We sell toys under our own brand and have them made under contract. For next season we want a remote control toy robot for children from six up.

1. It looks like a person. On command it glides with its feet together, walks with striding legs and swinging arms, turns on the spot and dances. It plays songs, and its chest and face light up.
2. An infrared handset gives each of our thirteen commands its own key, stop included. It is at most 120 x 70 x 27 mm.
3. The robot fits our shelf pack: standing still, at most 300 mm high, 200 mm wide and 105 mm deep.
4. Robot, handset and charging lead weigh at most 600 g together.
5. It glides at 0.15 m/s or faster on wood and tile, and does not fall over when it starts or stops.
6. The robot recharges from a USB port and plays for at least 30 minutes.
7. Children can pose arms, hands and fingers, and these stay put. Forcing an arm, even in mid-walk, breaks nothing. Each hand holds a 15 g felt pen.
8. Toy safety: head, hands, feet and shoulders withstand a 70 N pull for 10 s. Battery compartments open only with a tool, and their screws stay with the door. A blocked drive must not overheat.
9. Our service desk can reach motors and boards with a screwdriver.
10. We need 100,000 sets a year. The maker is a plastic toy moulder. Its tools open straight, with side slides only where nothing else will do. Assembly is by hand with power screwdrivers.

---

## What the brief comes down to

Three numbers lead: 0.15 m/s, 70 N on every limb, and 30 minutes of play. I budget 400 g for the robot, 60 g for the handset and 10 g for the lead, so the robot weighs 3.9 N. Straight-opening tools mean shells in halves, closed with screws.

## Walking without balancing

| Choice | Option | Verdict |
|---|---|---|
| Gait | Motor in the torso lifts the feet | The weight must shift at least 12 mm sideways each step to stand over one shoe (41.5 - 29.3); gliding and turning need further drives |
| | Wheels in the shoes, legs that follow | **Chosen**: two motors glide, walk and turn |
| Motor place | Torso, with a drive train down each leg | Must cross hip, knee and ankle |
| | In the shoe | **Chosen**: low weight, only two wires per leg |
| Upright torso | Springs at the joints | Sag under the body and resist the stride |
| | Parallel link | **Chosen**: needs no holding force |
| Charging | Socket in the robot | No screwdriver, but charging heat inside a closed shell |
| | Cell unplugged and put on a USB lead | **Chosen**, with the drawback named below |

Both motors together glide, pulses in turn walk, and opposed motors turn the robot.

## A drive that fits a shoe

A 130-size motor lies lengthwise. An 8-tooth pinion turns a 24-tooth crown gear, and three 10:28 spur stages follow: 3 x 2.8³ = 65.9:1. At 10,000 rpm loaded, the 22 mm tyres turn at 152 rpm, or 0.175 m/s. That is at 3.7 V, where the load takes 3,000 of 13,000 rpm. At 3.0 V about 7,500 rpm are left, or 0.13 m/s: too slow. It needs a faster motor, or play that ends near 3.4 V; neither is in the design yet. With one spur stage fewer the robot would run at 0.49 m/s with about a third of the push.

- Rated: 0.0007 N m x 65.9 x 0.6 = 0.028 N m, or 2.5 N at the tyres of each foot. A greased stride needs an estimated 0.25 N.
- At the 1 A limit: 0.071 N m, or 6.5 N. That exceeds the robot's whole weight, so the tyres slip first.
- A resistor limits a stall to 1 A, the controller ends it in 0.3 s, and a fuse stands behind both.

A pressed wheel would need a puller before the gear case opens. So both wheels slide onto two flats of the axle, and a rib in each shoe half keeps them there. With one wheel blocked at the 1 A limit, each flat bears 71 / (2 x 0.4) = 89 N on 0.8 x 3.6 mm, or 31 MPa. Acetal yields at about 65 MPa. But 0.05 mm of play lets the edges bear first, so the peak is higher and still has to be worked out; wider flats would lower it.

The axle is 64 mm behind a toe roller. The centre of mass is about 110 mm up and at least 10 mm ahead of the axle (estimate). A heel skid 1.4 mm above the floor catches a backward rock at about 5°, while the weight is still ahead of the axle.

## Legs that only follow

Hip, knee and ankle are plain moulded pivots. A hidden link, 117 mm between pegs, runs from the torso to the shoe and keeps sole and torso parallel. Its slanted slot bends the knee. It swings about 12°, so each foot travels 117 x sin 12° = 24 mm each way. The hips stop at ±15°.

Nothing yet makes one leg advance as the other falls back. A rocker between the two hip cranks does that. A spring of about 8.5 N in each shoe keeps the pivots on one side of their play.

Each hip crank runs in a cheek in the pelvis wall and a saddle in the middle. A 70 N pull on a foot acts 23.6 mm outside the cheek's middle, and the bearings are 15 mm apart. The cheek takes about 180 N, the saddle 110 N. The hollow acetal shaft sees 70 x 23.6 = 1,650 N mm on about 133 mm³, or 12 MPa.

## Arms that give way

Crossed links from the hip cranks swing each arm against its leg. A rigid joint would pass a child's push into the linkage, so a face clutch with twelve teeth sits between crank and arm. Its spring is squeezed 2 mm at 7.2 N/mm, about 14 N. On 36° flanks at 6 mm radius, with friction of 0.2, it starts to slip near 0.09 N m; friction on the shaft's flats adds to that. A raised arm of 40 g with its pen needs about 0.035 N m. Squeezed O-rings hold wrists and fingers.

## Pieces and how they are made

At 100,000 a year nearly every own piece is moulded.

| Pieces | Material, process | What it asks of the shape |
|---|---|---|
| Head, torso, limb and handset shells, doors, cheeks, saddle | ABS, moulded | 1.8 mm shell walls, draft, screw bosses that plug into their mates |
| Chest plate, trims, caps, bands, crest, hands | Coloured ABS, moulded | Colour by piece, no paint |
| Chest lens; visor | Yellow ABS; smoked PC, moulded | The visor passes infrared |
| Gear cases, hip and shoulder cranks, shafts, wheels, rollers | Acetal, moulded | Slides only for the shoulder shaft's journal |
| Gears | Acetal and nylon in turn, moulded | Unlike plastics at every mesh |
| Leg links, arm links, rocker | PA6-GF30, moulded | Flat, straight pull |
| Clutch rings | PA6, moulded | Teeth on one face |
| Tyres; key mat | Natural rubber; silicone, pressed | Stretched or stripped off the tool |
| Axles; springs | C10C steel, cut, knurled and milled flat at both ends; coiled spring wire | Gear presses onto the knurls, wheels slide onto the flats |
| Boards | FR4, surface mount | Holes for the switch's pins and the battery contacts' tails |

Motors, cells, speaker, switch, screws, inserts, pins, O-rings, plugs and charging lead are bought.

## Power, leads and the handset

One 3.7 V, 600 mAh lithium-ion cell feeds about 0.7 A in play: 0.6 / 0.7 = 51 minutes. Motor leads pass within 9 mm of the knee and ankle axes and lie in a groove of the hip crank, so the legs barely pull on them. Supply, speaker, motor and head plugs differ, so none fits another circuit. A sensor on the main board sees a flag on one arm link and tells which foot is ahead.

The handset has one silicone mat with thirteen keys over printed pads, instead of thirteen switches, and runs on two AAA cells.

## Building and opening it

1. Build the gear cases and slip on their wheels, which stay loose until the shoe closes. Lay shoe, shin and thigh in their inner halves, add link, drive and hip crank, then close the outer halves.
2. Build arms and head.
3. Fit speaker, switch, rocker and saddle in the torso back, then lay in both sides and the head.
4. Plug every lead into the board in the open chest, then close it.
5. Fit the cell and try every key.

Pivots and gears are greased; clutch teeth, O-rings and tyres stay dry. An instep band in one piece would hook over both shoe halves and lock them together. So it is moulded in two parts, each cemented to its own half, and the shoe still opens.

## Check against the brief

| Need | Verdict |
|---|---|
| 1 Movement, sound, light | Provided; gait to be tested |
| 2 Handset | Met: 13 keys, about 104 x 62 x 23 mm of 120 x 70 x 27 |
| 3 Size | Met: 264 high, 178 wide, 93 mm deep (limits 300, 200, 105) |
| 4 Mass | 470 g budgeted; mouldings may bring it to 535 g; to be weighed |
| 5 Speed; falling | 0.175 m/s calculated at 3.7 V, but missed on a nearly empty cell until motor or cut-off changes; falling to be tested |
| 6 USB; 30 minutes | USB met; 51 minutes calculated, to be tested |
| 7 Posing; pens | Shoulder holds by calculation; grip and forcing to be tested |
| 8 Pull; doors; stall | Doors met: screwed shut, with a washer on each screw's waist that keeps it in the door; pull, stall heat and the wheels' grip in a stall to be tested |
| 9 Service | Met: boards and motors lie behind screws. To reach a motor, torso, shoe and shin are opened, the drive is lifted out and the wheel on the lid's side slid off by hand; then the gear case opens |
| 10 Volume, tools | Tools met: moulded shells in halves, slides on one piece. Volume not shown: mould cavities and assembly time per set are to be planned |

Weak spots, of which the first three stay open:

- A sideways pull on the head levers on the narrow neck, and its margin over 70 N is not yet known. The stress in neck and flange must be calculated before release, and the head goes first on the pull rig.
- Ribs in the shoulder would be near their limit if a 70 N pull on the hand lasted. No sum yet shows that they hold for 10 s: I must work out their stress, and thicken the 1.2 mm gussets if it is too high.
- Every charge needs a screwdriver, because the cell lies behind the safety door. The buyer has yet to be asked about this.
- Dry leg pivots can make the robot slew instead of stride, so the grease is essential.
- The two motor plugs are alike and can be swapped. This does no harm and shows in the key test.
- Moves are timed, without encoders, so paths drift.

design.py (build123d, millimetres) builds the pieces and their assembly, and ends with product, the parts list, where each made piece names the folder of its shop programs. Its other words: bodies: what moves as one, the first standing still; joins: how the copies of a body hold; joints: a tree, each at 0 in the pose drawn; holds_by: the pair that keeps a setting, or hand, or load; flexible: thin and springy; rolls: how it runs on the floor; cables: drawn only; order: each copy with the way it comes from, and how far; show: about six seconds of the product at work; along: threaded on before the wire is fixed; beside: lies by the product; yearly: how many are made in a year; spec: the ratings, loads, sizes and flows of such a product; turn: leaves its place by turning. Part 1 of 4:

FILE: design.py
"""Infrared walking and gliding toy robot with its handset. It faces -y; its left side is +x."""
import math
from bisect import bisect
from functools import cache
from itertools import accumulate, combinations

from build123d import *


# Mouldings and screws
WALL = 1.8
THIN = 1.5  # wall of small mouldings
COVE = 0.75  # radius of an inside corner between walls
DRAFT = 1.5
RIB_DRAFT = 0.6
SHUT_OFF = 3  # lean of a notch's edges, beyond which the mould's halves shut on each other
FIT = 0.1  # gap round a piece that is trapped
PLAY = 0.2  # on the diameter of a moulded pivot
PRESS = 0.06
LEAD_IN = 0.3
FRONT, BACK = -1, 1
INNER, OUTER = -1, 1
SCREW_D = 2.3
SCREW_HEAD_D = 4.4
SCREW_L, KNEE_SCREW_L = 8, 12
WASHER_SCREW_L, WASHER_HEAD_D = 5, 7
PILOT_D = 1.8
PILOT_DEPTH = 19
CLEAR_D = 2.6
BOSS_D = 4.8
WELL_D = 4.8
WELL_BOSS_D = 7.2
SEAT = 1.6  # plastic under a screw's head
SOCKET = 0.8  # a boss plugs this far into its mate
STUD_D, STUD_HEAD = 2.4, (4, 1)  # heat-staked studs
GATE_RELIEF = (3.5, 0.5)  # diameter and depth of the recess that faces the gate's scar on a gear or roller
GATE_POCKET = (2.3, 0.6)  # half width and depth of the pocket for an edge gate's scar, where a rim lies in a seat

# Axes, as (y, z)
SHOULDER = (0, 203.5)
HIP = (0, 139)
KNEE = (-4, 92.5)
ANKLE = (2, 19)
HIP_SWING = 15
FINGER_SWING = 25

# Shoe, about its own middle. Rows are (v, u0, u1, two heights, two fullnesses), as half_body takes them.
SHOE_X = 41.5
SOLE_Z, SOLE_TOP, SOLE_RIM = 2, 10, 0.9
SHOE_PLAN = [(0, -58.4), (12, -56), (21.6, -48), (26.6, -35), (28.3, -15), (28.4, 5), (26.6, 20), (20, 27.4), (10, 30.4), (0, 31.3)]  # (x, y) of the heel cup and welt
WELT_LINE = [(-70, 14.5), (-52, 15), (-36, 17.5), (-22, 23.5), (-12, 31.5), (-5, 35.6), (8, 36.4), (20, 33.5), (36, 25)]  # (y, z) of their top edge
VAMP = [(-57.2, -16, 16, 5, 5, 2.6, 2.6), (-54.8, -25, 25, 12, 12, 2.6, 2.6), (-49, -32, 32, 19.6, 19.6, 2.6, 2.6), (-40, -36.4, 36.4, 24, 24, 2.9, 2.9),
        (-30, -42, 42, 26, 26, 3.2, 3.2), (-20, -49, 49, 26.9, 26.9, 3.3, 3.3), (-4, -54, 54, 27.1, 27.1, 3.3, 3.3)]
VAMP_END = [(-25.2, 48), (-10, 31)]  # the line, in (y, z), at which it ends under the band
TONGUE = [(9.5, -38.6), (9.5, -49, 3), (5.4, -52.4, 8)]
TOE_BLOCK = [(0, -60.3, 1), (9, -59.8, 1), (0, -59.6, 18.2), (12, -58.8, 17.9), (0, -54, 19.8), (13.5, -50, 19.2), (10.5, -50, 1), (0, -50, 1), (0, -50, 19.8)]
ANKLE_DISC_D, ANKLE_DISC_X = 25, 30.7
SHOE_MOUTH = {INNER: 25.2, OUTER: 21.8}  # half widths of the opening for the shin
SHOE_MOUTH_Y, SHOE_MOUTH_Z = 25.2, 28.8
SHOE_SCREWS = [(-53, 13.8), (25.4, 22)]
SHOE_MEET = -1
HEEL_SKID, HEEL_SKID_HALF = [(24.6, 2.6), (27.6, 1.4), (30.2, 1.4), (31, 2.6)], 4  # catches a backward rock
ANKLE_PEG_D = 5.2
ANKLE_FACE = {INNER: 23.4, OUTER: 19.2}  # thrust faces
BAND = [[(15.5, -24, 36), (15, -25, 48.4), (14.6, -27, 48.4), (14.8, -36.2, 41.6), (15.8, -38.4, 36)],  # (x, y, z) from its rear foot over the top to its front foot
        [(20, -17.4, 30.6), (23.8, -19.8, 42.8), (24.2, -21.6, 42.6), (24.8, -30, 35.4), (23.7, -31.9, 30.6)],
        [(25, -10, 28), (29.4, -10.2, 31.8), (29.6, -11.4, 31), (29.7, -17.6, 25.8), (25, -18.8, 23.6)]]
BAND_SLOTS, BAND_SLOT_ROWS = (4.6, 13, 1.6), (-3, 0.4)  # sunk slots: from x to x, width; their places down the slope
BAND_CROSS = [(0, 0.8), (1.8, 2.4), (3.6, 2.4), (1, 0), (3.6, -2.4), (1.8, -2.4), (0, -0.8)]  # sunk between the slots
BAND_PANEL = (3.8, 2.8)  # sunk panel on each flank: half length, half width
BAND_TAB = (7, -32.6, -29.4)  # half width, and from y to y

# Shin
SHIN_SEAM = (35.8, 0.07)  # x at the knee, and its lean
CALF = [(12, -12, 16, 21.4, 18.2, 3.4, 3.4), (26, -14.4, 18.6, 22.6, 19.4, 3.2, 3.2), (38, -16, 21, 23.2, 22, 2.8, 3.1), (52, -18, 20.6, 23.3, 22.4, 2.6, 3), (66, -20.6, 16.8, 22.3, 21.2, 2.6, 2.7),
        (76, -20.4, 12.4, 20.4, 18.8, 2.6, 2.6), (82, -17, 8.4, 17.4, 15.4, 2.8, 2.6), (85, -12, 3, 12, 11, 2.8, 2.6)]
SHIN_HEM = [(-34, 38), (-9, 36.5, 6), (-3, 24, 10), (-3, 14.1, 4.9), (7, 14.1, 4.9), (7, 27.4, 6), (11, 31.6, 4), (34, 30), (34, 4), (-34, 4)]
KNEE_BLOCK = [(-18.4, 74), (-19.6, 96.4), (7, 96.4), (7, 74)]
KNEE_DISC_D = 22.6
KNEE_CHEEK = {INNER: 18.6, OUTER: 17}  # from the seam
KNEE_DOME = 3
KNEE_PAD = [(0, -26.2, 103.5), (4.5, -26, 103.3), (0, -28.8, 97), (5.5, -28.4, 96.8), (0, -22.8, 76.3), (3.2, -22.6, 76.5), (6.5, -22, 103), (10, -22, 96.3), (10.3, -17, 95.6), (5.4, -17, 76.6),
            (0, -17, 76.3), (0, -17, 96), (0, -22, 103.5)]
KNEE_RIDGE = [(0, -29.4, 96.4), (3.8, -29.1, 96.2), (4.6, -28, 96.4), (0, -27.6, 99), (4, -27.3, 98.8), (0, -23.8, 80.4), (1.8, -23.7, 80.6), (2.2, -23.4, 80.8), (0, -23.3, 80.6)]  # tapers down the pad
KNEE_MOUTH = [(-16.6, 112), (-16.6, 90), (-12, 79.6), (2, 79.6), (4.6, 83.2), (13, 83.2), (13, 112)]  # room for the thigh
KNEE_MEET = 28.4  # x at which the knee's two bosses meet
SHIN_SCREW, SHIN_DOWEL, SHIN_GUIDE = (-13.6, 77), (8, 48), (-3.6, 68)
SHIN_RIB = [(14.4, 36.4), (24, 36.4), (24, 37.8), (14.4, 37.8)]  # behind the heel's rim

# Thigh
THIGH_SEAM = (27.8, 0.165)  # x at the hip, and its lean
THIGH = [(0, 149.4), (-8.5, 148.2), (-14.6, 144), (-17.6, 136), (-18.2, 124), (-17.4, 111), (-15.6, 101), (-14, 91), (-10.6, 84), (-4, 81.8), (2.6, 84), (6.8, 91), (11, 103), (15.6, 117), (18, 131), (17.4, 141), (11.5, 147.8)]
THIGH_STEPS = {OUTER: [(10, 0.9), (15.4, 5), (16.2, 6.8)], INNER: [(9.5, 0.7), (16.6, 6), (17.3, 8)]}  # (height, inset)
THIGH_X = {INNER: 21.2, OUTER: 48.8}  # flats that run beside the pelvis and in the knee
PELVIS_ROOM = [(-25, 160), (-25, 134), (-13, 125.2, 16), (2, 125.2, 8), (14, 122.8, 5), (25, 130), (25, 160)]
THIGH_SCREW, THIGH_DOWEL, THIGH_GUIDE = (-11.6, 108), (9, 117), (-3.2, 112)
THIGH_MEET = -1.6
THIGH_MOUTH = [(-22, 78), (-22, 101), (0, 102.4), (16, 104), (16, 78)]  # lets the link out at the knee
HIP_TRIM = [(6.4, 144, 4), (10.4, 138, 8), (9, 124, 5), (0, 120.6, 8)]
HIP_TRIM_H = 3.4
TRIM_STUDS, TRIM_SEAT = [(-5.4, 129), (5.4, 129)], 2.6

# Leg link. It lies in front of hip and ankle, where its foot has a lever of 12 mm and is clear of the tyre.
LINK_X, LINK_T = 24.5, 3.2
LINK_TOP, LINK_FOOT = (-9.6, HIP[1]), (-10.1, 22)
LINK_TOP_D, LINK_FOOT_D, LINK_EYES = 4.8, 5.4, (8, 9.4)  # its pegs, and the eyes round them
LINK = [(-13.4, 139), (-12.5, 122, 12), (-4.5, 104.4, 7), (-10.2, 98.6, 2), (-13.3, 96.8, 2), (-13.3, 88, 4), (-7.1, 77.4, 10), (-9.7, 37, 12), (-14.5, 23.2),  # (y, z) down its front edge
        (-5.7, 20.8), (-0.7, 36, 12), (3.4, 70, 12), (1, 86.4, 1.6), (6, 88.5, 2), (5, 106, 12), (-5.6, 131, 6), (-5.8, 139)]  # and up its back
KNEE_SLOT = (-50, 3.6, 5.05)  # slant from upright, half length, width
HIP_STOP_W, HIP_STOP_ARC = 6, 7  # the stop under the upper peg: width, and degrees to each side

# Ankle spring. It pushes a finger of the shin back with 8.5 N, which keeps every pivot of the leg on one side of its play.
ANKLE_SPRING_D, ANKLE_SPRING_WIRE, ANKLE_SPRING_COILS, ANKLE_SPRING_FREE = 5.5, 0.6, 5, 15.8
ANKLE_SPRING_AT, ANKLE_SPRING_L = (20.9, -4, 9), 12  # its seat in the shoe
SPRING_FINGER = [(3, 22), (3, 14.1), (8, 14.1, 1.5), (8, 10.6), (2, 10.1, 0.5), (2, 7.9, 0.5), (8, 7.4), (8, 6.4), (12, 6.4, 1), (12, 16, 4), (7, 22)]  # (y, z), with a tongue in the coil
SPRING_FINGER_T, SPRING_FINGER_ROOT = 2.4, [(1, 5), (13, 5), (13, 23), (6, 23), (6, 16), (1, 13)]

# Hip crank. It runs in the cheek and in the saddle, and its key passes through both halves of the thigh.
HIP_JOURNAL_D, HIP_FLATS = 12, 9.4
HIP_INNER_D, HIP_INNER_X = 8, (0.4, 5.6)  # the journal in the saddle
HIP_HUB_END, HIP_KEY_END = 24, 34.5
HIP_BORE_D = 5.4  # for its screw and the driver
WIRE_GROOVE = (2.4, 4.5)  # width, and radius of its floor
SADDLE = (5, 7.4, -2.4)  # half width, half height, y of its mouth

# Foot drive, about the shoe's middle
MODULE, PRESSURE_ANGLE, BACKLASH = 0.5, 20, 0.06
MOTOR_TEETH, CROWN_TEETH, PINION_TEETH = 8, 24, 10
WHEEL_TEETH = 28
SHIFT = 0.35  # on the pinions, and off the wheels
MESH_ANGLES = (120, 218, 145)  # from the axle to the third, second and crown gear
PIN_D, GEAR_PIN_L, GEAR_BORE, GEAR_HUB_D = 2, 16, 2.15, 4
BORE_TAPER = 0.08
SLIM_HUB_D = 3.6  # where the next wheel passes
THRUST_D = 5.2  # where the axle and the crown gear bear on the case
GEAR_END, GEAR_PLAY = 6, 0.15  # the hubs end this far from the middle
CROWN_X = (-4.3, -2.85, -1.75, 1.4)  # back, root and tip of its teeth, end of its pinion
CROWN_R = (5.6, 7)
SECOND_X = (-1.3, 1, GEAR_END)
THIRD_X = (1.3, 3.4, GEAR_END)
OUTPUT_X = 3.8
MOTOR_PINION_L = 5  # it is pressed flush with the shaft's end
TYRE_D, RIM_D, TYRE_STRETCH = 22, 17, 0.5
WHEEL_X, WHEEL_W = 9.3, 4.8
TYRE_X, BEAD = 0.9, (0.6, 0.9)  # the tyre's inner face; height and half width of the bead on the rim
AXLE_AT, AXLE_L = (13, TYRE_D / 2), 28
AXLE_FLATS = 1.2  # across the two flats at each end, onto which a wheel slides
ROLLER_D, ROLLER_W, ROLLER_PIN_L = 9, 12, 20
ROLLER_AT = (-51, ROLLER_D / 2)
CASE_HALF = 9.1
CASE = [(-46.1, 7.1, 2.5), (-22, 7.1, 6), (-17, 4.2, 4), (5, 4.2, 3), (8.6, 1.7, 5), (22.4, 1.7, 9), (22.4, 18, 8), (14.6, 29, 8), (2, 30.5, 8), (-46.1, 30.5, 2.5)]
CASE_SCREWS = [(-14.4, 9.4), (1, 26.4)]
CASE_MEET = -3
CASE_PEGS, CASE_PEG_D = [(-36, 18.8), (13.2, 25.7)], 3  # the rear one stands over the axle
CASE_SOCKET_D, CASE_BOSS_D, CASE_FLOAT = 3.15, 5.4, 0.4  # in the shoe; the front socket is a slot, longer by this each way
MOTOR_D, MOTOR_FLATS, MOTOR_L, MOTOR_CAP, MOTOR_TABS = 20.1, 15.1, 25, 5, 3  # 130-size motor
MOTOR_SHAFT_L, MOTOR_BOSS_D, MOTOR_BOSS_H = 8, 6.1, 1.6
MOTOR_SET_BACK = 12.4  # its front, from the crown gear's axis

# Torso
CHEST = [(180, -43.6, 43.6, 29.2, 20.6, 2.25, 2.25), (187, -43.3, 43.3, 29.8, 21, 2.3, 2.3), (196, -42.2, 42.2, 30.2, 22, 2.55, 2.55), (205, -41, 41, 28.4, 22, 2.8, 2.8), (212, -38, 38, 24.8, 20.5, 2.9, 2.9), (216.6, -31.5, 31.5, 20.6, 18, 2.7, 2.7),
         (219, -21, 21, 16, 14.6, 2.4, 2.4), (219.8, -14, 14, 12, 11.5, 2.2, 2.2)]
CHEST_EDGE = [(6, 182), (46, 188.6)]  # (x, z) of its lower edge
BELLY = [[(7, 26.5, 192), (19, 24.2, 192), (37, 10.5, 192), (39.5, 0, 192)],  # (x, depth, z), from the middle to the side
         [(9, 28.4, 181.8), (21, 25.4, 183.8), (39.8, 11.3, 187), (42.6, 0, 187.4)],
         [(7.5, 27, 160), (17, 25, 165), (39, 11.1, 182.5), (41.6, 0, 182.5)],
         [(7, 25.2, 156), (16, 22, 161.5), (36.4, 10.2, 175.5), (39, 0, 175.5)],
         [(7, 24.8, 153), (14, 21.4, 153.4), (28.2, 9.5, 154.6), (30.2, 0, 154.6)],
         [(6, 23.6, 151), (12, 20.4, 151), (19.4, 9, 151), (20, 0, 151)]]
BACK_SHARE = 0.75  # depth of the back against the front
PELVIS = [(156, 20.8, 14.5, 21.6), (148, 20.8, 18.6, 24.2), (141, 20.8, 19.6, 24.6), (135.5, 20.8, 18.4, 23.2), (131, 19.8, 14, 18.8), (127.4, 15, 6, 10)]  # (z, half width, depth at the side and in the middle)
ROCKER_ROOM = (16.6, 127.9, 16.6)  # the squared back of the pelvis: half width, z of its floor, depth
CODPIECE = [(7, -29.2, 144.4), (8.5, -23, 148.4), (11.5, -21, 146.4), (5.4, -27.4, 134), (9, -20, 132), (4.6, -19.5, 126.2), (8, -15, 128), (4.8, 0, 124.8), (8.6, 0, 128.4), (11.8, 0, 147)]
BREAST_RIB = [(-20, 145), (-29.2, 145), (-30, 156), (-33.3, 178), (-20, 178.4)]  # (y, z)
BREAST_RIB_W = 2
COLLAR = [(215.6, 42), (218.6, 38.6), (220.4, 31), (220.7, 12)]  # (z, diameter)
SHOULDER_RIBS = [[(14.4, 218.6), (16, 222.2), (17.8, 222.2), (24.4, 217.2)], [(24.6, 216.4), (25.8, 219.2), (27.4, 219.1), (28.8, 216.2)], [(29.2, 215.2), (30.2, 217.9), (31.8, 217.7), (33.6, 214.6)]]  # (x, z)
BACKPACK, BACKPACK_Y = [(29.4, 154.4, 3), (33, 163, 8), (33, 207, 10), (30.2, 217.6, 5)], 26
TORSO_SCREWS = [(0, 129.3), (0, 148.7), (-36, 190.4), (36, 190.4), (-26, 212.6), (26, 212.6)]
TORSO_MEET = 0.9
NECK = (6.5, 7, 217.9)  # half width, half depth, z of its flange
NECK_FLANGE = (9.2, 2.4)  # half width, and thickness of flange and neck

# Chest plate, as (x, y, z) of its rim and of its crown
PLATE_Y = -22  # floor of its seat
SHIELD = [(22.6, -25.6, 212.2), (28.3, -26.6, 203.7), (10.2, -29.4, 183.4)], [(19.4, -31.4, 209.2), (22.6, -32.6, 204.2), (17.6, -35, 206), (4.4, -35, 186.6)]
STEM = [(11, -29.6, 188), (5.6, -27, 155.6), (3, -27, 153.4)], [(5.6, -33.9, 188), (3.4, -29.4, 156)]
LENS, LENS_Y = [(16.3, 205), (0, 189.4)], -35
PLATE_STUDS = [(-19.5, 207), (19.5, 207), (0, 184)]
CHEST_LAMP = (0, 199)

# Inside the torso
CHEEK, CHEEK_R = (14, 7.5, 16.2), 6  # half length, half height, half length over its ears; radius of its corners
CHEEK_X = (14.8, 17.2, 18.7, 21)  # sleeve, ears, plug, face
LEVER_X = (11.6, 14.6)
ARM_LINK_X, ARM_LINK_T = 9.1, 2.3
CRANK_R = 10.5
HOME_FLAG = (-12.2, 171.6, 176, 2.4)  # on the arm link: y of its face, from z to z, height of its stalk
BALL_D, BALL_R = 6, 12
BALL_NECK = [(6, 4), (9.6, 2.2), (BALL_R, 2.2)]  # (radius, half height)
ROCKER_T, ROCKER_PIN_D = 4.5, 6.4
ROCKER = [(3.6, 5.4, 6), (8.6, 6.4, 6), (14.6, 5.4, 0.6)]  # a quarter of it; the waist clears the screw bosses
SHAFT_D, SHAFT_FLATS, SHAFT_JOURNAL_D, SHAFT_END_D = 8, 6.2, 12, 5
SHAFT_X = (LEVER_X[0], 15.8, 32.1, 42.4, 44.1, 46, 48.4)  # end, flats, journal, collar, key, ears, head
SHAFT_KEY, SHAFT_EARS = 15.2, 20.4
SHAFT_NOTCH_X = (22, 44)  # the journal's notch runs on under the screw well, to clear the clutch spring
CLUTCH_D, CLUTCH_TEETH, CLUTCH_TOOTH, CLUTCH_X = 15, 12, 0.9, 15.2
CLUTCH_RING_END = 19.5
SPRING_D, SPRING_WIRE, SPRING_COILS, SPRING_FREE = 11, 1.2, 3, 13
SPRING_SEAT_D, SPRING_SEAT_T = 14.8, 1.6  # the shaft's inner collar, which also takes a pull on the arm
BOARD_Y, BOARD_T = -16.6, 1.6
BOARD_Z = 185
BOARD = [(22, 21, 1), (22, -4, 1), (11, -21, 1)]
BOARD_HOLES = [(-18.4, 0), (18.4, 0)]
BAY, BAY_Y = (-27.2, 27.2, 160.2, 183), 9.2
DOOR_LEDGE, DOOR_GAP, DOOR_T, DOOR_CUP = 1.3, 0.15, 1.6, 2
BAY_SCREWS, DOOR_TABS, DOOR_BOSS_D = [(-22, 163.9), (22, 163.9)], (-13, 13), 6.8
CELL_D, CELL_L, CELL_Z = 14.5, 52.4, 175.5  # 14500 cell with its protection board, in its sleeve
SPEAKER_D, SPEAKER_H, SPEAKER_RIM_T = 28, 5, 1.1
BAY_WINDOW, BAY_SLIT = (6, 18.3, 172.3, 178.7), (15.9, 160.6)  # under the cell, the socket passes the window; its leads go down the slit, from x, to z
LEAD_POSTS = [(22, 172), (22, 180.4)]  # the socket's leads weave round them
SPEAKER_AT, SPEAKER_Y = (0, 200.6), 19.5
SPEAKER_SCREWS = [(-16.5, 200.6), (16.5, 200.6)]
SWITCH_AT, SWITCH_Y, SWITCH_TRAVEL = (23.9, 196.7), 16, 4
SWITCH_BOARD, SWITCH_HOLES = (11.6, 6.1), [(-9, 0), (9, 0)]  # half length, half width

# Head
HEAD = [(220.2, -12.4, 12.4, 18, 11.5, 2.3, 2.3), (223, -15.4, 15.4, 21.8, 15.2, 2.2, 2.2), (229, -18, 18, 24.8, 19.4, 2.15, 2.15), (238, -19.2, 19.2, 26, 21.6, 2.2, 2.2), (247, -18, 18, 24, 20.6, 2.2, 2.2),
        (255, -14.2, 14.2, 18.6, 16.4, 2.1, 2.1), (260, -9.2, 9.2, 12, 10.8, 2, 2), (262.4, -3.6, 3.6, 4.8, 4.4, 2, 2)]
HEAD_BASE = 220.8
VISOR, VISOR_Y = [(4, 250, 30), (11.2, 249.4, 3), (17.2, 242.4, 0.6), (4.4, 230.8, 6)], -10
VISOR_LAND, VISOR_LAND_Y = [(15.4, 244), (18.6, 242.4), (15.4, 240.9)], -11.6  # at each point of the visor its seat ends in a land
BROW = [(6, 253.4), (12.6, 252, 6), (21.5, 242), (5.6, 228, 6)]
CHEEK_HOLLOW = [(6.4, 227.4), (14.6, 235.4, 8), (23, 236.6), (23, 218), (10, 218)]
CHIN_VENT = [(2.6, 226.2), (4.2, 221.8)]
CREST, CREST_Z, CREST_RISE = [(5.1, -16.4, 1), (7.6, -2, 20), (6.6, 13.4, 1)], 254.2, 1.1  # (x, y)
CREST_VAULT = [(-16.4, 4.3, 2.4), (-13, 4.9, 4.8), (-9, 5.6, 6.5), (-2, 6.6, 7.8), (5, 6.3, 7.4), (9, 6.1, 6.2), (13.4, 5.8, 3.6)]  # its hollow, as (y, half width, height)
EAR, EAR_D, EAR_X, EAR_CAP_D = (0, 240.4), 13.6, 21, 9
HEAD_SCREWS = [(-10, 227.6), (10, 227.6), (0, 250.4)]
EYE_BOARD_Y, EYE_BOARD_Z, EYE_BOARD_SIZE, EYE_BOARD_T = -7.4, 239.6, (27.4, 14.6), 1.2
EYE_BOARD_HOLES, VISOR_BOSS_D = [(-10.6, 3.6), (10.6, 3.6)], 4.6
EYE_WINDOW = [(7.2, 246.8, 1), (7.2, 238, 1), (4, 233.6, 1)]

# Shoulder pad and its cap
PAD = [(43, 190.8, 216.8, 15.8, 16, 7, 3.4), (50, 190.6, 217.6, 17.2, 17.6, 7, 3.1), (60, 190, 216.8, 17.4, 18, 7, 2.9), (70, 188.6, 213.8, 15.8, 16.8, 6.4, 2.8), (77, 186.8, 209.8, 13, 14, 5, 2.8),
       (80.6, 190.6, 205, 9.2, 11, 3.4, 2.9), (83.2, 195.4, 200.4, 6, 7.6, 3, 3)]
PAD_FACE_X = 44
PAD_PANEL = [(49.5, 209.5, 1), (52.5, 212.4, 2), (66, 208.8, 14), (75.5, 202, 0.8), (72, 198, 1), (50.5, 201.5, 1)]
PAD_SCOOP = [(45.5, 185), (50.5, 196.6), (69, 195.6), (73.5, 184)]
PAD_SCREWS, PAD_MEETS = [(59.6, 200.8), (73.2, 198)], (12, 5)
CAP = [(47.5, 4.6, 212.6, 218.3), (54, 8, 210.8, 219.1), (62, 9, 208.6, 219.2), (70, 8.8, 206.4, 218.6), (79, 7.6, 204, 216.2)]  # (x, half width, z of the rim, z of the top)

# Arm, about the wrist, with z up the forearm
ELBOW = (60, 0, 190)
ARM_SPLAY, ARM_BEND, ARM_L = 14, 18, 64
FOREARM = [(-0.5, -10.6, 10.6, 10.4, 10.8, 2.2, 2.2), (12, -15, 15, 13.8, 15.6, 2.2, 2.2), (27, -18, 18.4, 16, 19.6, 2.3, 2.3), (40, -18.2, 19.8, 16, 20.8, 2.35, 2.35), (50, -15.6, 18.2, 14.2, 18.4, 2.3, 2.3),
           (55.5, -11, 13.8, 10.8, 13.4, 2.2, 2.2), (57.6, -7, 7, 7, 7.6, 2, 2)]
UPPER_ARM_D, UPPER_ARM_U = 20.6, -1
TONGUE_D, TONGUE_U, TONGUE_L = 12, 2, 17  # its end inside the pad
TONGUE_STOP_Y = -1.85  # a gusset of the pad holds that end from the front
GUARD = [(13, 6.5), (24, 6.5), (24, 36), (15.4, 34), (11.4, 22, 8)]
ELBOW_CAP = [(-7, 55.4), (8, 49.5), (24, 39.5), (24, 62), (-7, 62)]
ELBOW_CAP_SUNK = 0.7  # the wall steps in with it, and keeps its thickness
ARM_SCREWS = [(0, 13), (1, 43)]
WRIST_D, WRIST_HEAD_D, WRIST_WALL, WRIST_RING_Z = 8, 11, 2.4, 5.6
O_RING, O_RING_GAP = (5, 1.5), 1.2  # friction rings of wrist and fingers, which are squeezed by a fifth

# Hand, about the wrist
PALM = [(-9, -0.2, 1.5), (7, -0.2, 3), (9.3, -7, 6), (9.3, -21.1, 7.2), (-5.3, -21.1, 7.2), (-5.3, -10.4, 4), (-9.6, -7.4, 1)]
PALM_HALF = 9
THUMB, THUMB_HALF = [(-7, -1.2), (-14, -2.4, 4), (-19.2, -7.4, 4), (-19.6, -13, 0.8), (-16, -13, 0.8), (-15.6, -9, 2), (-12.6, -6.6, 2), (-7, -7.4)], 5
PALM_GROOVES = [-6.5, -9, -11.5, -14]
PALM_RIM = [(4.2, -1.8), (5.5, -1.8), (7.7, -7.4), (7.7, -11.6), (6.5, -11.6), (6.5, -7.6)]  # raised along the back of the hand
THUMB_CREASE, FINGER_CREASE = (-19, -10), (-8.6, -25.7)  # floors of the grooves at their last joints
FINGER_PIN = (2, -13.8)
FINGER_PIN_D, FINGER_HUB = 5, (9, 4)  # the hub's diameter and half length
FINGERS = [(9.4, -19.4, 0.9), (8.6, -24.4, 2.4), (-5.4, -26.4, 6), (-12.6, -25.8, 4), (-17.6, -21.8, 0.9), (-15.2, -19, 0.9), (-11.2, -21.7, 3), (-5.6, -22, 2), (-2.2, -17.6)]
KNUCKLE_D = 15.2  # the hollow of the fingers round the palm's knuckle
FINGER_TANG = (-90, 4.8)  # direction and width

# Handset, about the middle of its seam
HANDSET_AT, HANDSET_SEAM = (150, -15), 14
HANDSET = [(0, 29.8), (21, 28), (35, 23), (46, 12), (52, -4), (50, -16), (42, -24), (25, -28), (0, -29.3)]
TOP, BOTTOM = 1, -1
HANDSET_STEPS = {TOP: [(2.5, 0.35), (5, 1.5), (6.5, 3.4), (7, 6)], BOTTOM: [(5, 0.4), (10, 1.7), (13, 3.8), (HANDSET_SEAM, 6)]}  # (height, inset)
HANDSET_SCREWS = [(-41.5, -8), (41.5, -8), (-39.6, 10.4), (39.6, 10.4)]
KEYS = [*((11.7 * k, 15.5) for k in range(-2, 3)), *((15 * k, -7.5) for k in (-1, 0, 1)), (-13.5, 4.2), (13.5, 4.2), (-29.7, -4), (29.7, -4)]
KEY_D, KEY_H, KEY_TRAVEL = 9.2, 7.2, 0.9
KEY_WEB = [(0.8, -1.15), (2.9, 1), (3.9, 0)], [(0.45, -0.75), (2.5, 1.35)]  # (h, inset) outside and inside: a cone 0.5 thick and 3 long, up to the key's waist
STOP_KEY_AT, STOP_KEY = (0, 4.2), (11.6, 8)
NUB_D, NUB_END, EMITTER_Y = 7.4, 32.4, 26.8

# Inside the handset
KEY_BOARD, KEY_BOARD_Z = [(12, 25.5, 2), (28, 21.5, 3), (35.6, 9, 3), (35.6, -14, 2)], 0.25
KEY_BOARD_HOLES = [(-31.2, 7), (31.2, 7)]
MAT, MAT_T = [(12, 23.6, 2), (29.6, 20.8, 3), (35.6, 9, 3), (35.6, -14, 2)], 0.8
AIR_CHANNELS, AIR_CHANNEL = (15.5, 2.4, -5.8), (1, 0.25)  # under each row of keys, out to the edge: width, depth
MAT_POSTS = [(-23, 4.6), (23, 4.6), (-23.4, -11.6), (23.4, -11.6), (-6, 22), (6, 22)]
AAA_BAY, AAA_SCREWS, AAA_FLOOR = (-25, 25, -21, 8.6), [(0, -17.2)], -1.7
AAA_D, AAA_L = 10.3, 44.3
AAA_CELLS, AAA_Z = [(-7.8, 1), (3, -1)], -7.05  # (y, the way that its plus points)
CONTACT_T, CONTACT_SIZE, CONTACT_TAIL, CONTACT_PIP = 0.3, 9, 1.6, 0.6
CONTACT_HOLES = [(way * (AAA_BAY[1] - CONTACT_T / 2), y) for y, _ in AAA_CELLS for way in (-1, 1)]

# Plugs and other bought parts
SCREW_HEAD_H, SCREW_TIP = 1.9, 1.84
DOOR_SCREW_D, DOOR_SCREW_L, DOOR_SCREW_HEAD = 2, 9, (4, 1.6)  # M2, captive
WAIST_D, WAIST_L = 1.5, 5.8
RETAINER = (4, 1.6, 0.5)  # outside, inside, thickness
INSERT_D, INSERT_L, INSERT_SUNK = 3, 4, 4.1  # M2 brass insert; it lies so deep that the screw's thread comes free under the door
JST = {"XH": (2.5, 2.4, 5.75, 7, 9.8), "PH": (2, 1.9, 4.5, 6, 8), "ZH": (1.5, 1.5, 3.5, 4.5, 5.6)}  # pitch, length beyond the ways, width, height of the socket and of the mated pair
# On the main board, as seen from behind: series, ways, place. No lead fits a socket of another kind of circuit.
SOCKETS = {"supply": ("XH", 2, (-16, 9)), "speaker": ("ZH", 2, (15, 9)), "left motor": ("PH", 2, (-4.6, -16.5)), "right motor": ("PH", 2, (4.6, -16.5)), "head": ("PH", 4, (0, 17.6))}
MOTOR_SOCKETS = ("left motor", "right motor")
PLUG_GRIP = 0.04
EYE_PADS = [(2.4 * k - 3.6, -5.6) for k in range(4)]
CELL_PLUG, CELL_PLUG_X = (11.5, 5.6, 8), -2  # length, width and height of each half
CELL_KEY = 1.2  # width and height of the rib in the socket, which lets the plug in one way up only
SWITCH_BODY, SWITCH_LEVER = (12.7, 6.9, 8), (4, 3, 4)
SWITCH_PINS, SWITCH_PIN_HOLE = [(-4.7, 0), (0, 0), (4.7, 0)], 1.6
CELL_PADS, SUPPLY_PADS = [(-4.6, -4.5), (-2.2, -4.5)], [(-4.6, 4.5), (-2.2, 4.5)]  # on the switch board: minus, plus
SPEAKER_RIM, SPEAKER_GASKET, SPEAKER_TRAY, SPEAKER_FLOOR, SPEAKER_CUP = 2, 0.6, 2.6, 22, 13.5
WIRE_D, BEND_R = 1, 6  # 26 AWG

# Charging lead
CHARGER_AT, CHARGER_SOCKET_AT = (150, 36), (122, 56)
CHARGER, CHARGER_T = [(0, 8.5, 1), (19, 8.5, 3), (26, 4.4), (26, 3.2), (33, 2.8, 0.6)], 8  # (length, half width) of its grip
USB_PLUG, USB_WALL = (12, 12, 4.5), 0.3  # USB type A
USB_ROOT = 5  # the grip is moulded round this much of the plug's shell, and its flange
CHARGER_CORD_D = 1.3  # each of its two cores


# ---------------------------------------------------------------- modelling helpers

ON_FLOOR = (Align.CENTER, Align.CENTER, Align.MIN)
UNDER_FLOOR = (Align.CENTER, Align.CENTER, Align.MAX)

# A frame turns (u, v) in a parting plane and a height h over it into a point.


def along_x(u, v, h):
    return Vector(h, u, v)


def along_y(u, v, h):
    return Vector(u, h, v)


def along_z(u, v, h):
    return Vector(u, v, h)


def tan(degrees):
    return math.tan(math.radians(degrees))


def polar(centre, radius, degrees):
    return centre[0] + radius * math.cos(math.radians(degrees)), centre[1] + radius * math.sin(math.radians(degrees))


def both_sides(half):
    """A symmetric outline from the points of its +u half."""
    return [*half, *((-p[0], *p[1:]) for p in reversed(half) if p[0])]


def box(u0, u1, v0, v1, r=0):
    return [(u0, v0, r), (u1, v0, r), (u1, v1, r), (u0, v1, r)]


def rounded_slot(half_length, half_height, at=(0, 0), r=6):
    return box(at[0] - half_length, at[0] + half_length, at[1] - half_height, at[1] + half_height, r)


def lofted(wires, ruled=False):
    """A loft whose flat faces are true planes."""
    faces = Solid.make_loft(wires, ruled).faces()
    return Solid(Shell([Face(f.outer_wire()) if f.geom_type != GeomType.PLANE and f.is_planar else f for f in faces]))


def contour(frame, points, h, inset=0, smooth=False):
    """The closed outline through points (u, v, corner radius), drawn in by inset."""
    spots = [Vector(p[0], p[1]) for p in points]
    ring = list(zip(spots[-1:] + spots[:-1], spots, spots[1:] + spots[:1]))
    turn = math.copysign(1, sum(p.cross(b).Z for _, p, b in ring))
    corners = []
    for (a, p, b), given in zip(ring, points):
        into, out = (p - a).normalized(), (b - p).normalized()
        mitre = Vector(-into.Y - out.Y, into.X + out.X) * (turn / (1 + into.dot(out)))
        p, bend = p + (mitre.normalized() if smooth else mitre) * inset, math.acos(max(-1, min(1, into.dot(out))))
        if len(given) > 2 and given[2]:
            r = max(given[2] - inset * math.copysign(1, into.cross(out).Z) * turn, 0.3)
            leg, sag = r * math.tan(bend / 2), r / math.cos(bend / 2) - r
            corners.append([p - into * leg, p + (out - into).normalized() * sag, p + out * leg])
        else:
            corners.append([p])
    corners = [[frame(q.X, q.Y, h) for q in corner] for corner in corners]
    if smooth:
        steps, spots, cut = [0, *accumulate((b - p).length for _, p, b in ring)], [c[0] for c in corners * 2], len(ring) // 2
        way = lambda k: (spots[k + 1] - spots[k - 1]).normalized()
        return Wire([Edge.make_spline(spots[a:b + 1], [way(a), way(b)], parameters=steps[a:b + 1], scale=False) for a, b in ((0, cut), (cut, len(ring)))])
    edges = []
    for corner, following in zip(corners, corners[1:] + corners[:1]):
        edges += [Edge.make_three_point_arc(*corner)] if len(corner) > 1 else []
        edges.append(Edge.make_line(corner[-1], following[0]))
    return Wire(edges)


def pad(frame, points, profile, smooth=False, ruled=True):
    """An outline raised through the steps (h, inset) of a profile."""
    return lofted([contour(frame, points, h, inset, smooth) for h, inset in profile], ruled)


def prism(frame, points, root, tip, grow=0, draft=RIB_DRAFT, smooth=False):
    """An outline that has its size at the root and narrows toward the tip."""
    return pad(frame, points, [(root, -grow), (tip, abs(tip - root) * tan(draft) - grow)], smooth)


def turned(frame, at, profile):
    """A round feature about the frame's height through at, from its steps (h, diameter)."""
    origin, axis = frame(*at, 0), frame(*at, 1) - frame(*at, 0)
    out = Plane(origin, z_dir=axis).x_dir.rotate(Axis((0, 0, 0), axis), 35)
    points = [(profile[0][0], 0), *(step for step in profile if step[1]), (profile[-1][0], 0)]
    section = Face(Wire.make_polygon([origin + axis * h + out * (d / 2) for h, d in points]))
    return Solid.revolve(section, 360, Axis(origin, axis))


def post(frame, at, root, tip, d, draft=RIB_DRAFT):
    """A boss or core pin of diameter d at its tip."""
    return turned(frame, at, [(root, d + 2 * abs(tip - root) * tan(draft)), (tip, d)])


def core_pin(frame, at, mouth, end, d):
    """A cored hole of diameter d at its mouth, with draft where it is deep."""
    depth = abs(end - mouth)
    return turned(frame, at, [(mouth, d), (end, d - 2 * depth * tan(RIB_DRAFT) * (depth > 3.2))])


def beyond(frame, side, h=0, reach=400):
    """All that lies on that side of height h."""
    return prism(frame, box(-reach, reach, -reach, reach), h, h + reach * side, draft=0)


def hull(points, inset=0):
    """The faceted solid round the points, its facets moved in by inset."""
    points, planes = [Vector(p) for p in points], []
    for a, b, c in combinations(points, 3):
        normal = (b - a).cross(c - a)
        for way in (normal.normalized(), -normal.normalized()) if normal.length > 1e-6 else ():
            if all((p - a).dot(way) < 1e-6 for p in points) and all((way - other.z_dir).length > 1e-5 for other in planes):
                planes.append(Plane(a - way * inset, z_dir=way))
    solid = Solid.make_box(400, 400, 400, Plane(points[0] - Vector(200, 200, 200)))
    for plane in planes:
        solid = solid.split(plane, Keep.BOTTOM)
    return solid


def arch(frame, v, u0, u1, high, n0, n1, slope, base):
    """Half a section from u0 over its crown to u1. n: 2 is an ellipse, 6 nearly square; slope is the draft."""
    mid, half = (u0 + u1) / 2, (u1 - u0) / 2
    lean, fine = min(slope * abs(high - base), 0.6 * half), []
    for k in range(201):
        t, n = k * math.pi / 200, n0 if k < 100 else n1
        rise = abs(math.sin(t)) ** (2 / n) if 0 < k < 200 else 0
        fine.append(Vector(mid - (half - lean * rise) * math.copysign(abs(math.cos(t)) ** (2 / n), math.cos(t)), base + (high - base) * rise))
    run = [0, *accumulate((b - a).length for a, b in zip(fine, fine[1:]))]
    spots = [(bisect(run, s := run[-1] * k / 14) - 1, s) for k in range(1, 14)]
    points = [fine[0], *(fine[i] + (fine[i + 1] - fine[i]) * ((s - run[i]) / (run[i + 1] - run[i])) for i, s in spots), fine[-1]]
    points = [frame(p.X, v, p.Y) for p in points]
    ways = [(frame(lean, v, way * (high - base)) - frame(0, v, 0)).normalized() * (run[-1] / 14) for way in (1, -1)]
    return Wire([Edge.make_spline(points, ways, parameters=list(range(15)), scale=False), Edge.make_line(points[-1], points[0])])


def resampled(rows, count):
    """Rows at even steps, on curves that pass through the given ones without overshooting."""
    steps = [math.hypot(b[0] - a[0], max(abs(q - p) for p, q in zip(a[1:4], b[1:4]))) for a, b in zip(rows, rows[1:])]
    rates = [[(q - p) / h for p, q in zip(a, b)] for a, b, h in zip(rows, rows[1:], steps)]
    slopes = [rates[0], *([2 * p * q / (p + q) if p * q > 0 else 0 for p, q in zip(a, b)] for a, b in zip(rates, rates[1:])), rates[-1]]
    out = []
    for i in range(count):
        s, k = i * sum(steps) / (count - 1), 0
        while k < len(steps) - 1 and s > steps[k]:
            s, k = s - steps[k], k + 1
        t, h = s / steps[k], steps[k]
        out.append([(1 + 2 * t) * (1 - t) ** 2 * a + t * (1 - t) ** 2 * h * p + t * t * (3 - 2 * t) * b + t * t * (t - 1) * h * q
                    for a, b, p, q in zip(rows[k], rows[k + 1], slopes[k], slopes[k + 1])])
    return out


def half_body(frame, rows, side, inset=0, past=0, count=16):
    """One side of a smooth body through rows (v, u0, u1, height on the -side, height on the +side, n0, n1).
    With inset its surface lies that far in; past carries it over the parting."""
    rows = resampled([(r[0], r[1], r[2], r[3 if side < 0 else 4], *r[5:]) for r in rows], count)
    wires = []
    for k, (v, u0, u1, high, n0, n1) in enumerate(rows):
        a, b = rows[max(k - 1, 0)], rows[min(k + 1, count - 1)]
        lean = [math.atan2(q - p, b[0] - a[0]) for p, q in ((b[1], a[1]), (a[2], b[2]), (a[3], b[3]))]
        mean = sum(lean) / 3
        shift = inset * math.sin(mean)
        drawn = [(inset - shift * math.sin(t)) / math.cos(t) for t in lean]
        steep = min(1 / math.cos(max(abs(lean[0]), abs(lean[1]))), 4)
        wires.append(arch(frame, v + shift, u0 + drawn[0], u1 - drawn[1], side * (high - drawn[2]), n0, n1, tan(DRAFT) * steep, -side * past))
    return lofted(wires)


def joined(*solids):
    return solids[0].fuse(*solids[1:]) if len(solids) > 1 else solids[0]


def less(shape, *tools):
    return shape.cut(*tools)


def common(a, b):
    """What two shapes share."""
    solids = [solid for part in a.intersect(b) for solid in part.solids()]
    return solids[0] if len(solids) == 1 else Compound(solids)


def eased(solid, way, radius, upright=False):
    """The solid with the edges of its end face in that direction rounded, and with upright the corners that run up to it."""
    ends = solid.faces().sort_by(Axis((0, 0, 0), way))
    corners = [edge for edge in solid.edges() if upright and edge not in [*ends[0].edges(), *ends[-1].edges()] and is_corner(solid, edge)]
    return solid.fillet(radius, [*ends[-1].edges(), *corners])


def footed(solid, frame, at, wall, side):
    """A round boss or ring with a cove at its root, where it meets a flat wall at that height."""
    h, d = wall + side * 0.02, solid.bounding_box().size.X + 4 * COVE
    form = joined(solid, post(frame, at, h + side, h, d, 0))
    return form.fillet(COVE, [edge for edge in form.edges().filter_by(GeomType.CIRCLE) if (edge.arc_center - frame(*at, h)).length < 1e-3 and edge.radius < d / 2 - COVE])


def is_corner(solid, edge):
    a, b = (face.normal_at(edge @ 0.5) for face in solid.faces() if edge in face.edges())
    return a.get_angle(b) > 10


def flipped(shape):
    """The right-hand twin of a left-hand shape."""
    return shape.mirror(Plane.YZ)


def screw_place(frame, at, head, h):
    """Where a screw stands whose head, on that side, bears at height h."""
    return Location(Plane(frame(*at, h), z_dir=(frame(*at, head) - frame(*at, 0))))


def twin(place):
    """The place of the same round part on the right side."""
    plane = Plane(place)
    return Location(Plane((-plane.origin.X, plane.origin.Y, plane.origin.Z), z_dir=(-plane.z_dir.X, plane.z_dir.Y, plane.z_dir.Z)))


class Half:
    """The features of a moulded shell on one side of its parting: skin and room, the ribs and bosses that stand in the room,
    notches (formed by the core), openings (notches whose core shuts on the skin) and wells (formed by the cavity)."""

    def __init__(self, frame, side, skin, room):
        self.frame, self.side, self.skin, self.room = frame, side, skin, room
        self.far = 40 * side
        self.ribs, self.notches, self.openings, self.wells = [], [], [], []

    def post(self, at, tip, d, bore=0, depth=0):
        self.ribs.append(post(self.frame, at, self.far, tip, d))
        if bore:
            self.notches.append(core_pin(self.frame, at, tip - 0.3 * self.side, tip + depth * self.side, bore))

    def rib(self, outline, tip):
        self.ribs.append(pad(self.frame, outline, [(self.far, -abs(self.far - tip) * tan(RIB_DRAFT)), (tip, 0)]))

    def web(self, at, degrees, tip, width=BOSS_D - 0.6):
        """Ties a boss to the wall beside it."""
        self.rib([polar(polar(at, r, degrees), width / 2, degrees + way * 90) for r, way in ((0, -1), (6, -1), (6, 1), (0, 1))], tip)

    def depth(self, at, tip):
        """How far a pilot hole from tip may run before it meets the wall."""
        origin, way = self.frame(*at, tip), self.frame(*at, self.side) - self.frame(*at, 0)
        rays = [Axis(self.frame(*polar(at, PILOT_D / 2, a), tip), way) for a in range(0, 360, 90)]
        return min(PILOT_DEPTH, *(max((p - origin).dot(way) for p, _ in self.room.find_intersection_points(ray)) + 0.3 for ray in rays))

    def boss(self, at, tip, d=BOSS_D):
        self.post(at, tip, d, PILOT_D, self.depth(at, tip))

    def screw(self, at, head, meet=0):
        """A screw boss that plugs into the well of the half on the head's side."""
        if head != self.side:
            return self.boss(at, meet)
        self.post(at, meet - head * SOCKET, WELL_BOSS_D, BOSS_D + PLAY, SOCKET)
        self.well(at, meet + head * SEAT, meet - head * 0.2)

    def well(self, at, seat, end):
        """The way in for a screw's head, and the clear hole under it."""
        self.wells.append(turned(self.frame, at, [(self.far, WELL_D + 2 * abs(self.far - seat) * tan(RIB_DRAFT)), (seat, WELL_D), (seat, CLEAR_D), (end, CLEAR_D)]))

    def dowel(self, at, pin_side, meet=0):
        if pin_side == self.side:
            self.ribs.append(turned(self.frame, at, [(self.far, 4.4), (meet, 3.4), (meet, 2.2), (meet - 2.4 * self.side, 2.12), (meet - 2.8 * self.side, 1.6)]))
        else:
            self.post(at, meet, BOSS_D, 2.2 + FIT, self.depth(at, meet))

    def notch(self, outline, top):
        self.notches.append(prism(self.frame, outline, -0.4 * self.side, top, (abs(top) + 0.4) * tan(SHUT_OFF), SHUT_OFF))

    def relief(self, at, tip):
        """A recess in a thrust face, round the pin."""
        d, deep = GATE_RELIEF
        self.notches.append(core_pin(self.frame, at, tip - 0.1 * self.side, tip + deep * self.side, d))

    def window(self, outline, floor):
        self.wells.append(pad(self.frame, outline, [(self.far, -abs(self.far - floor) * tan(RIB_DRAFT)), (floor, 0)]))

    def hole(self, at, floor, d):
        self.wells.append(post(self.frame, at, self.far, floor, d, 0))


def hollow(half):
    """The room and all that lies over the parting, less the ribs and bosses."""
    air = joined(half.room, beyond(half.frame, -half.side))
    return less(air, *half.ribs) if half.ribs else air


def shell(half):
    with BuildPart() as piece:
        add([half.skin, beyond(half.frame, -half.side, reach=300)])
        for cuts in (hollow(half), half.notches + half.openings, half.wells):
            if cuts:
                add(cuts, mode=Mode.SUBTRACT)
    return piece.part


def mirrored(left):
    with BuildPart() as right:
        add(left)
        mirror(about=Plane.YZ, mode=Mode.REPLACE)
    return right.part


def stud(frame, at, root, seat, way, staked):
    """A stud through a wall that lies between the parting and height seat, before or after its end is melted to a head."""
    d, high = STUD_HEAD
    shank = [(root, STUD_D + 0.5 + 2 * abs(root) * tan(RIB_DRAFT)), (0, STUD_D + 0.5), (0, STUD_D + 0.05)]
    if staked:
        return turned(frame, at, [*shank, (seat, STUD_D), (seat, d), (seat + way * high, d - 1)])
    volume = high * (d * d + d * (d - 1) + (d - 1) ** 2) / 3
    return turned(frame, at, [*shank, (seat + way * volume / STUD_D ** 2, STUD_D - 0.07)])


# ---------------------------------------------------------------- shoe


def shoe_frame(u, v, h):
    return Vector(h, v, u)


def above_welt(inset):
    line = [along_x(y, z - inset, -2) for y, z in WELT_LINE]
    sky = Wire.make_polygon([line[-1], line[-1] + (0, 0, 50), line[0] + (0, 0, 50), line[0]], close=False)
    return Solid.extrude(Face(Wire([Edge.make_spline(line), *sky.edges()])), (40, 0, -40 * tan(1)))


@cache
def vamp(inset=0, past=1):
    return half_body(shoe_frame, VAMP, OUTER, inset, past, 12)

@cache
def shoe_form(inset=0):
    """The +x half of a shoe: heel cup, vamp, toe block, ankle disc, sole rim and tongue."""
    past, plan = 0.5 * bool(inset), both_sides(SHOE_PLAN)
    (y0, z0), (y1, z1) = VAMP_END
    behind = prism(along_x, [(2 * y0 - y1, 2 * z0 - z1), (2 * y1 - y0, 2 * z1 - z0), (10, 2 * z1 - z0), (10, 2 * z0 - z1)], 40, -3, inset + 0.4)
    parts = [less(prism(along_z, plan, -1, 42, -inset, 0, smooth=True), above_welt(inset)),
             less(vamp(inset), behind),
             hull([(x or -1 - inset, y, z) for x, y, z in TOE_BLOCK], inset),
             turned(along_x, ANKLE, [(20, ANKLE_DISC_D + 1 - 2 * inset), (ANKLE_DISC_X - 1.2 - inset, ANKLE_DISC_D - 2 * inset), (ANKLE_DISC_X - 0.4 - inset, ANKLE_DISC_D - 4 - inset), (ANKLE_DISC_X - inset, 0)])]
    if not inset:
        parts.append(pad(along_z, plan, [(0, -SOLE_RIM), (SOLE_TOP - 0.6, -SOLE_RIM), (SOLE_TOP + 0.6, 0.5)], smooth=True))
        parts.append(common(vamp(-0.9, 1.5), prism(along_z, both_sides(TONGUE), 24, 50, draft=0)))
    over_floor = prism(along_y, [(-past, SOLE_Z + inset), (40, SOLE_Z + inset + 40 * tan(RIB_DRAFT)), (40, 70), (-past, 70)], -80, 50, draft=0)
    form = common(joined(*parts), over_floor)
    corner = [edge for edge in form.faces().sort_by(Axis.Z)[0].edges() if edge.bounding_box().max.X > 0]  # between sole and wall
    return form.fillet(inset / 2, corner) if inset else form


@cache
def shoe(side):
    skin, room = (shoe_form(w) if side == OUTER else flipped(shoe_form(w)) for w in (0, WALL))
    half = Half(along_x, side, joined(skin, prism(along_x, HEEL_SKID, 0, side * HEEL_SKID_HALF)), room)
    for at in SHOE_SCREWS:
        half.screw(at, INNER, SHOE_MEET)
    half.web(SHOE_SCREWS[1], 0, side * 0.3)
    half.post(ANKLE, side * ANKLE_FACE[side], ANKLE_PEG_D + 3, ANKLE_PEG_D + PLAY, ANKLE_DISC_X - WALL - 0.3 - ANKLE_FACE[side])
    (front, rear), tip, roller_face = CASE_PEGS, side * (CASE_HALF + FIT), side * (ROLLER_W / 2 + 0.3)
    half.post(rear, tip, CASE_BOSS_D, CASE_SOCKET_D, half.depth(rear, tip) - 0.3)
    half.rib(rounded_slot(CASE_BOSS_D / 2 + CASE_FLOAT, CASE_BOSS_D / 2, front, 2.3), tip)
    half.notches.append(prism(along_x, rounded_slot(CASE_SOCKET_D / 2 + CASE_FLOAT, CASE_SOCKET_D / 2, front, 1.2), tip - side * 0.3, tip + side * (half.depth(front, tip) - 0.6)))
    half.post(ROLLER_AT, roller_face, 5, PIN_D + FIT, (ROLLER_PIN_L - ROLLER_W) / 2)
    half.relief(ROLLER_AT, roller_face)
    half.rib(box(AXLE_AT[0] + 3.6, AXLE_AT[0] + 5, 0, AXLE_AT[1] + 1), side * (WHEEL_X + WHEEL_W + 0.4))  # keeps the wheel on its axle
    if side == INNER:
        half.post(LINK_FOOT, LINK_X - FIT - SHOE_X, LINK_FOOT_D + 2)
        half.boss(LINK_FOOT, LINK_X + LINK_T + PLAY - SHOE_X, LINK_FOOT_D)
        half.rib(box(LINK_FOOT[0] - 0.7, LINK_FOOT[0] + 0.7, 0, LINK_FOOT[1]), LINK_X - 2 * PLAY - SHOE_X)
        (x, y, z), r = ANKLE_SPRING_AT, ANKLE_SPRING_D / 2 + 0.35
        seat = [(y - 1.5, 0), (y + 1.2, 0), (y + 1.2, z - r), (y - 0.06, z - r), (y - 0.06, z + r), (y + 2, z + r), (y + 2, z + r + 1.3), (y - 1.5, z + r + 1.3)]
        half.ribs.append(pad(along_x, seat, [(half.far, -0.23), (x + r - SHOE_X, 0), (x + r + 0.8 - SHOE_X, 0.4)]))
        half.rib(box(y - 1, y + 1.6, z - 0.6, z + 0.6), x - r - SHOE_X)
    end = SHOE_MOUTH_Y - (SHOE_MOUTH[side] + 1) * tan(SHUT_OFF)
    half.notches.append(prism(along_z, [(-side, -SHOE_MOUTH_Y), *((side * SHOE_MOUTH[side], way * end, r) for way, r in ((FRONT, 18.5), (BACK, 9))), (-side, SHOE_MOUTH_Y)], SHOE_MOUTH_Z, 62, draft=0))
    half.notch(box(AXLE_AT[0] - 9.2, AXLE_AT[0] + 9.2, -2, 6), side * (WHEEL_X + WHEEL_W + 0.6))
    half.notch(box(ROLLER_AT[0] - 5, ROLLER_AT[0] + 5, -2, 4.4), side * (ROLLER_W / 2 + 0.2))
    half.notch(box(BAND_TAB[1] - FIT, BAND_TAB[2] + FIT, 34, 50), side * (BAND_TAB[0] + FIT))
    return half


@cache
def make_left_shoe_inner():
    return shell(shoe(INNER))


@cache
def make_left_shoe_outer():
    return shell(shoe(OUTER))


def make_right_shoe_inner():
    return mirrored(make_left_shoe_inner())


def make_right_shoe_outer():
    return mirrored(make_left_shoe_outer())


@cache
def instep():
    """The vamp and heel cup of a whole shoe, on which the band lies."""
    cup = less(prism(along_z, both_sides(SHOE_PLAN), 10, 50, FIT, 0, smooth=True), above_welt(-FIT))
    half = common(joined(vamp(-FIT), cup), prism(along_z, box(0, 40, -50, -6), 15, 70, draft=0))
    return joined(half, flipped(half))


def band_face(left, right):
    """The frame in the middle of the band's face between two of its sections: across it, down its slope, and out of it."""
    a, b, c, d = (Vector(p) for p in (*left[2:4], *right[2:4]))
    down = (b + d - a - c).normalized()
    out = down.cross(c + d - a - b).normalized()
    return lambda u, v, h: (a + b + c + d) / 4 + out.cross(down) * u + down * v + out * h


@cache
def band_form():
    rows = [[(-x, y, z) for x, y, z in row] for row in reversed(BAND)] + BAND
    sides = [face for k in range(5) for face in Shell.make_loft([Wire([Edge.make_line(row[k - 1], row[k])]) for row in rows], ruled=True).faces()]
    ends = [Face(Wire.make_polygon([row[0], row[k], row[k + 1]])) for row in (rows[0], rows[-1]) for k in (1, 2, 3)]
    strap = Solid(Shell(sides + ends))
    near, far, wide = BAND_SLOTS
    slots = [pad(band_face(*rows[2:4]), box(way * near, way * far, v - wide / 2, v + wide / 2), [(0.3, -0.35), (-0.4, 0.3)]) for way in (-1, 1) for v in BAND_SLOT_ROWS]
    panels = [pad(band_face(*pair), rounded_slot(*BAND_PANEL, r=0), [(0.4, -0.6), (-0.45, 0.65)]) for pair in (rows[1:3], rows[3:5])]
    cross = pad(band_face(*rows[2:4]), [(u, v + sum(BAND_SLOT_ROWS) / 2) for u, v in both_sides(BAND_CROSS)], [(0.15, -0.2), (-0.4, 0.3)])
    return less(strap, *slots, *panels, cross)


def band_tab():
    return pad(along_z, box(-BAND_TAB[0], BAND_TAB[0], *BAND_TAB[1:], 0.5), [(43, 0), (36.5, 0.15)])


@cache
def make_instep_band_left():
    """The +x half of a band, which would lock the shoe's halves together if it were whole."""
    with BuildPart() as band:
        add(band_form())
        add(instep(), mode=Mode.SUBTRACT)
        add(band_tab())
        add(beyond(along_x, -1, FIT / 2), mode=Mode.SUBTRACT)
    return band.part


def make_instep_band_right():
    return mirrored(make_instep_band_left())


# ---------------------------------------------------------------- shin


def shin_frame(u, v, h):
    return Vector(SHIN_SEAM[0] + SHIN_SEAM[1] * (KNEE[1] - v) + h, u, v)


def height(frame, at, x):
    """The height over a leg's seam at which x lies."""
    return x - frame(*at, 0).X


def shin_form(side, inset=0):
    """Calf, knee block, knee disc, and knee pad with its ridge."""
    past, cheek = 0.5 * bool(inset), KNEE_CHEEK[side] - inset
    block = pad(shin_frame, KNEE_BLOCK, [(-side * past, inset), (side * (10 - 0.3 * inset), inset + 0.4), (side * (cheek - 1), inset + 1.6)])
    d = KNEE_DISC_D - 2 * inset
    disc = turned(shin_frame, KNEE, [(side * h, d) for h, d in ((-2, d + 0.4), (cheek, d), (cheek, d - 3), (cheek + KNEE_DOME - 0.7, d - 8 + inset), (cheek + KNEE_DOME, 8))])
    facets = [*KNEE_PAD, *((h, -12, z) for h, y, z in KNEE_PAD if inset and y > -23)]
    kneecap = hull([shin_frame(y, z, side * (h or -1 - inset)) for h, y, z in facets], inset)
    ridge = [] if inset else [hull([shin_frame(y, z, side * (h or -1)) for h, y, z in KNEE_RIDGE])]
    return joined(half_body(shin_frame, CALF, side, inset, past), block, *(common(part, beyond(shin_frame, side, -side * past)) for part in (disc, kneecap, *ridge)))


@cache
def shin(side):
    face = SHOE_X + side * (ANKLE_FACE[side] - PLAY)
    peg = turned(along_x, ANKLE, [(face - side * 1.6, 8.4), (face, 8.2), (face, ANKLE_PEG_D), (face + side * 3.6, ANKLE_PEG_D - 0.1), (face + side * 4, ANKLE_PEG_D - 0.9)])
    mouth = prism(along_x, KNEE_MOUTH, SHIN_SEAM[0] - side * 3, THIGH_X[side] + side * 0.25, 14 * tan(SHUT_OFF), SHUT_OFF)
    half = Half(shin_frame, side, joined(shin_form(side), peg), joined(shin_form(side, WALL), mouth))
    meet, spring_x, seam = height(shin_frame, KNEE, KNEE_MEET), ANKLE_SPRING_AT[0], shin_frame(*SHIN_HEM[1][:2], 0).X
    hem = prism(along_x, SHIN_HEM, seam - side * 4, seam + side * 28, (seam + 4 - spring_x) * tan(SHUT_OFF), SHUT_OFF)
    if side == INNER:  # the link's slot rides on the thin end of the knee's boss
        step = height(shin_frame, KNEE, LINK_X - PLAY)
        half.post(KNEE, step, WELL_BOSS_D)
        half.post(KNEE, meet, BOSS_D)
        half.well(KNEE, step - SEAT, meet + 0.2)
        hem = less(hem, prism(along_x, SPRING_FINGER, spring_x + SPRING_FINGER_T / 2, spring_x - 10, -SPRING_FINGER_T / 2 * tan(SHUT_OFF), -SHUT_OFF))
        finger = prism(along_x, SPRING_FINGER_ROOT, spring_x + SPRING_FINGER_T / 2, spring_x - SPRING_FINGER_T / 2, draft=0)
        half.skin = joined(half.skin, finger)
        half.ribs.append(finger)
    else:
        half.boss(KNEE, meet)
    half.screw(SHIN_SCREW, INNER)
    half.dowel(SHIN_DOWEL, OUTER, 4)
    half.rib(SHIN_RIB, 0)
    half.post(SHIN_GUIDE, height(shin_frame, SHIN_GUIDE, LINK_X + (LINK_T + 0.2 if side == OUTER else -0.2)), 3.6)
    half.notches.append(core_pin(along_x, ANKLE, face - side * 4, face + side * 2.4, 2.4))
    half.notches.append(hem)
    return half


@cache
def make_left_shin_inner():
    return shell(shin(INNER))


@cache
def make_left_shin_outer():
    return shell(shin(OUTER))


def make_right_shin_inner():
    return mirrored(make_left_shin_inner())


def make_right_shin_outer():
    return mirrored(make_left_shin_outer())
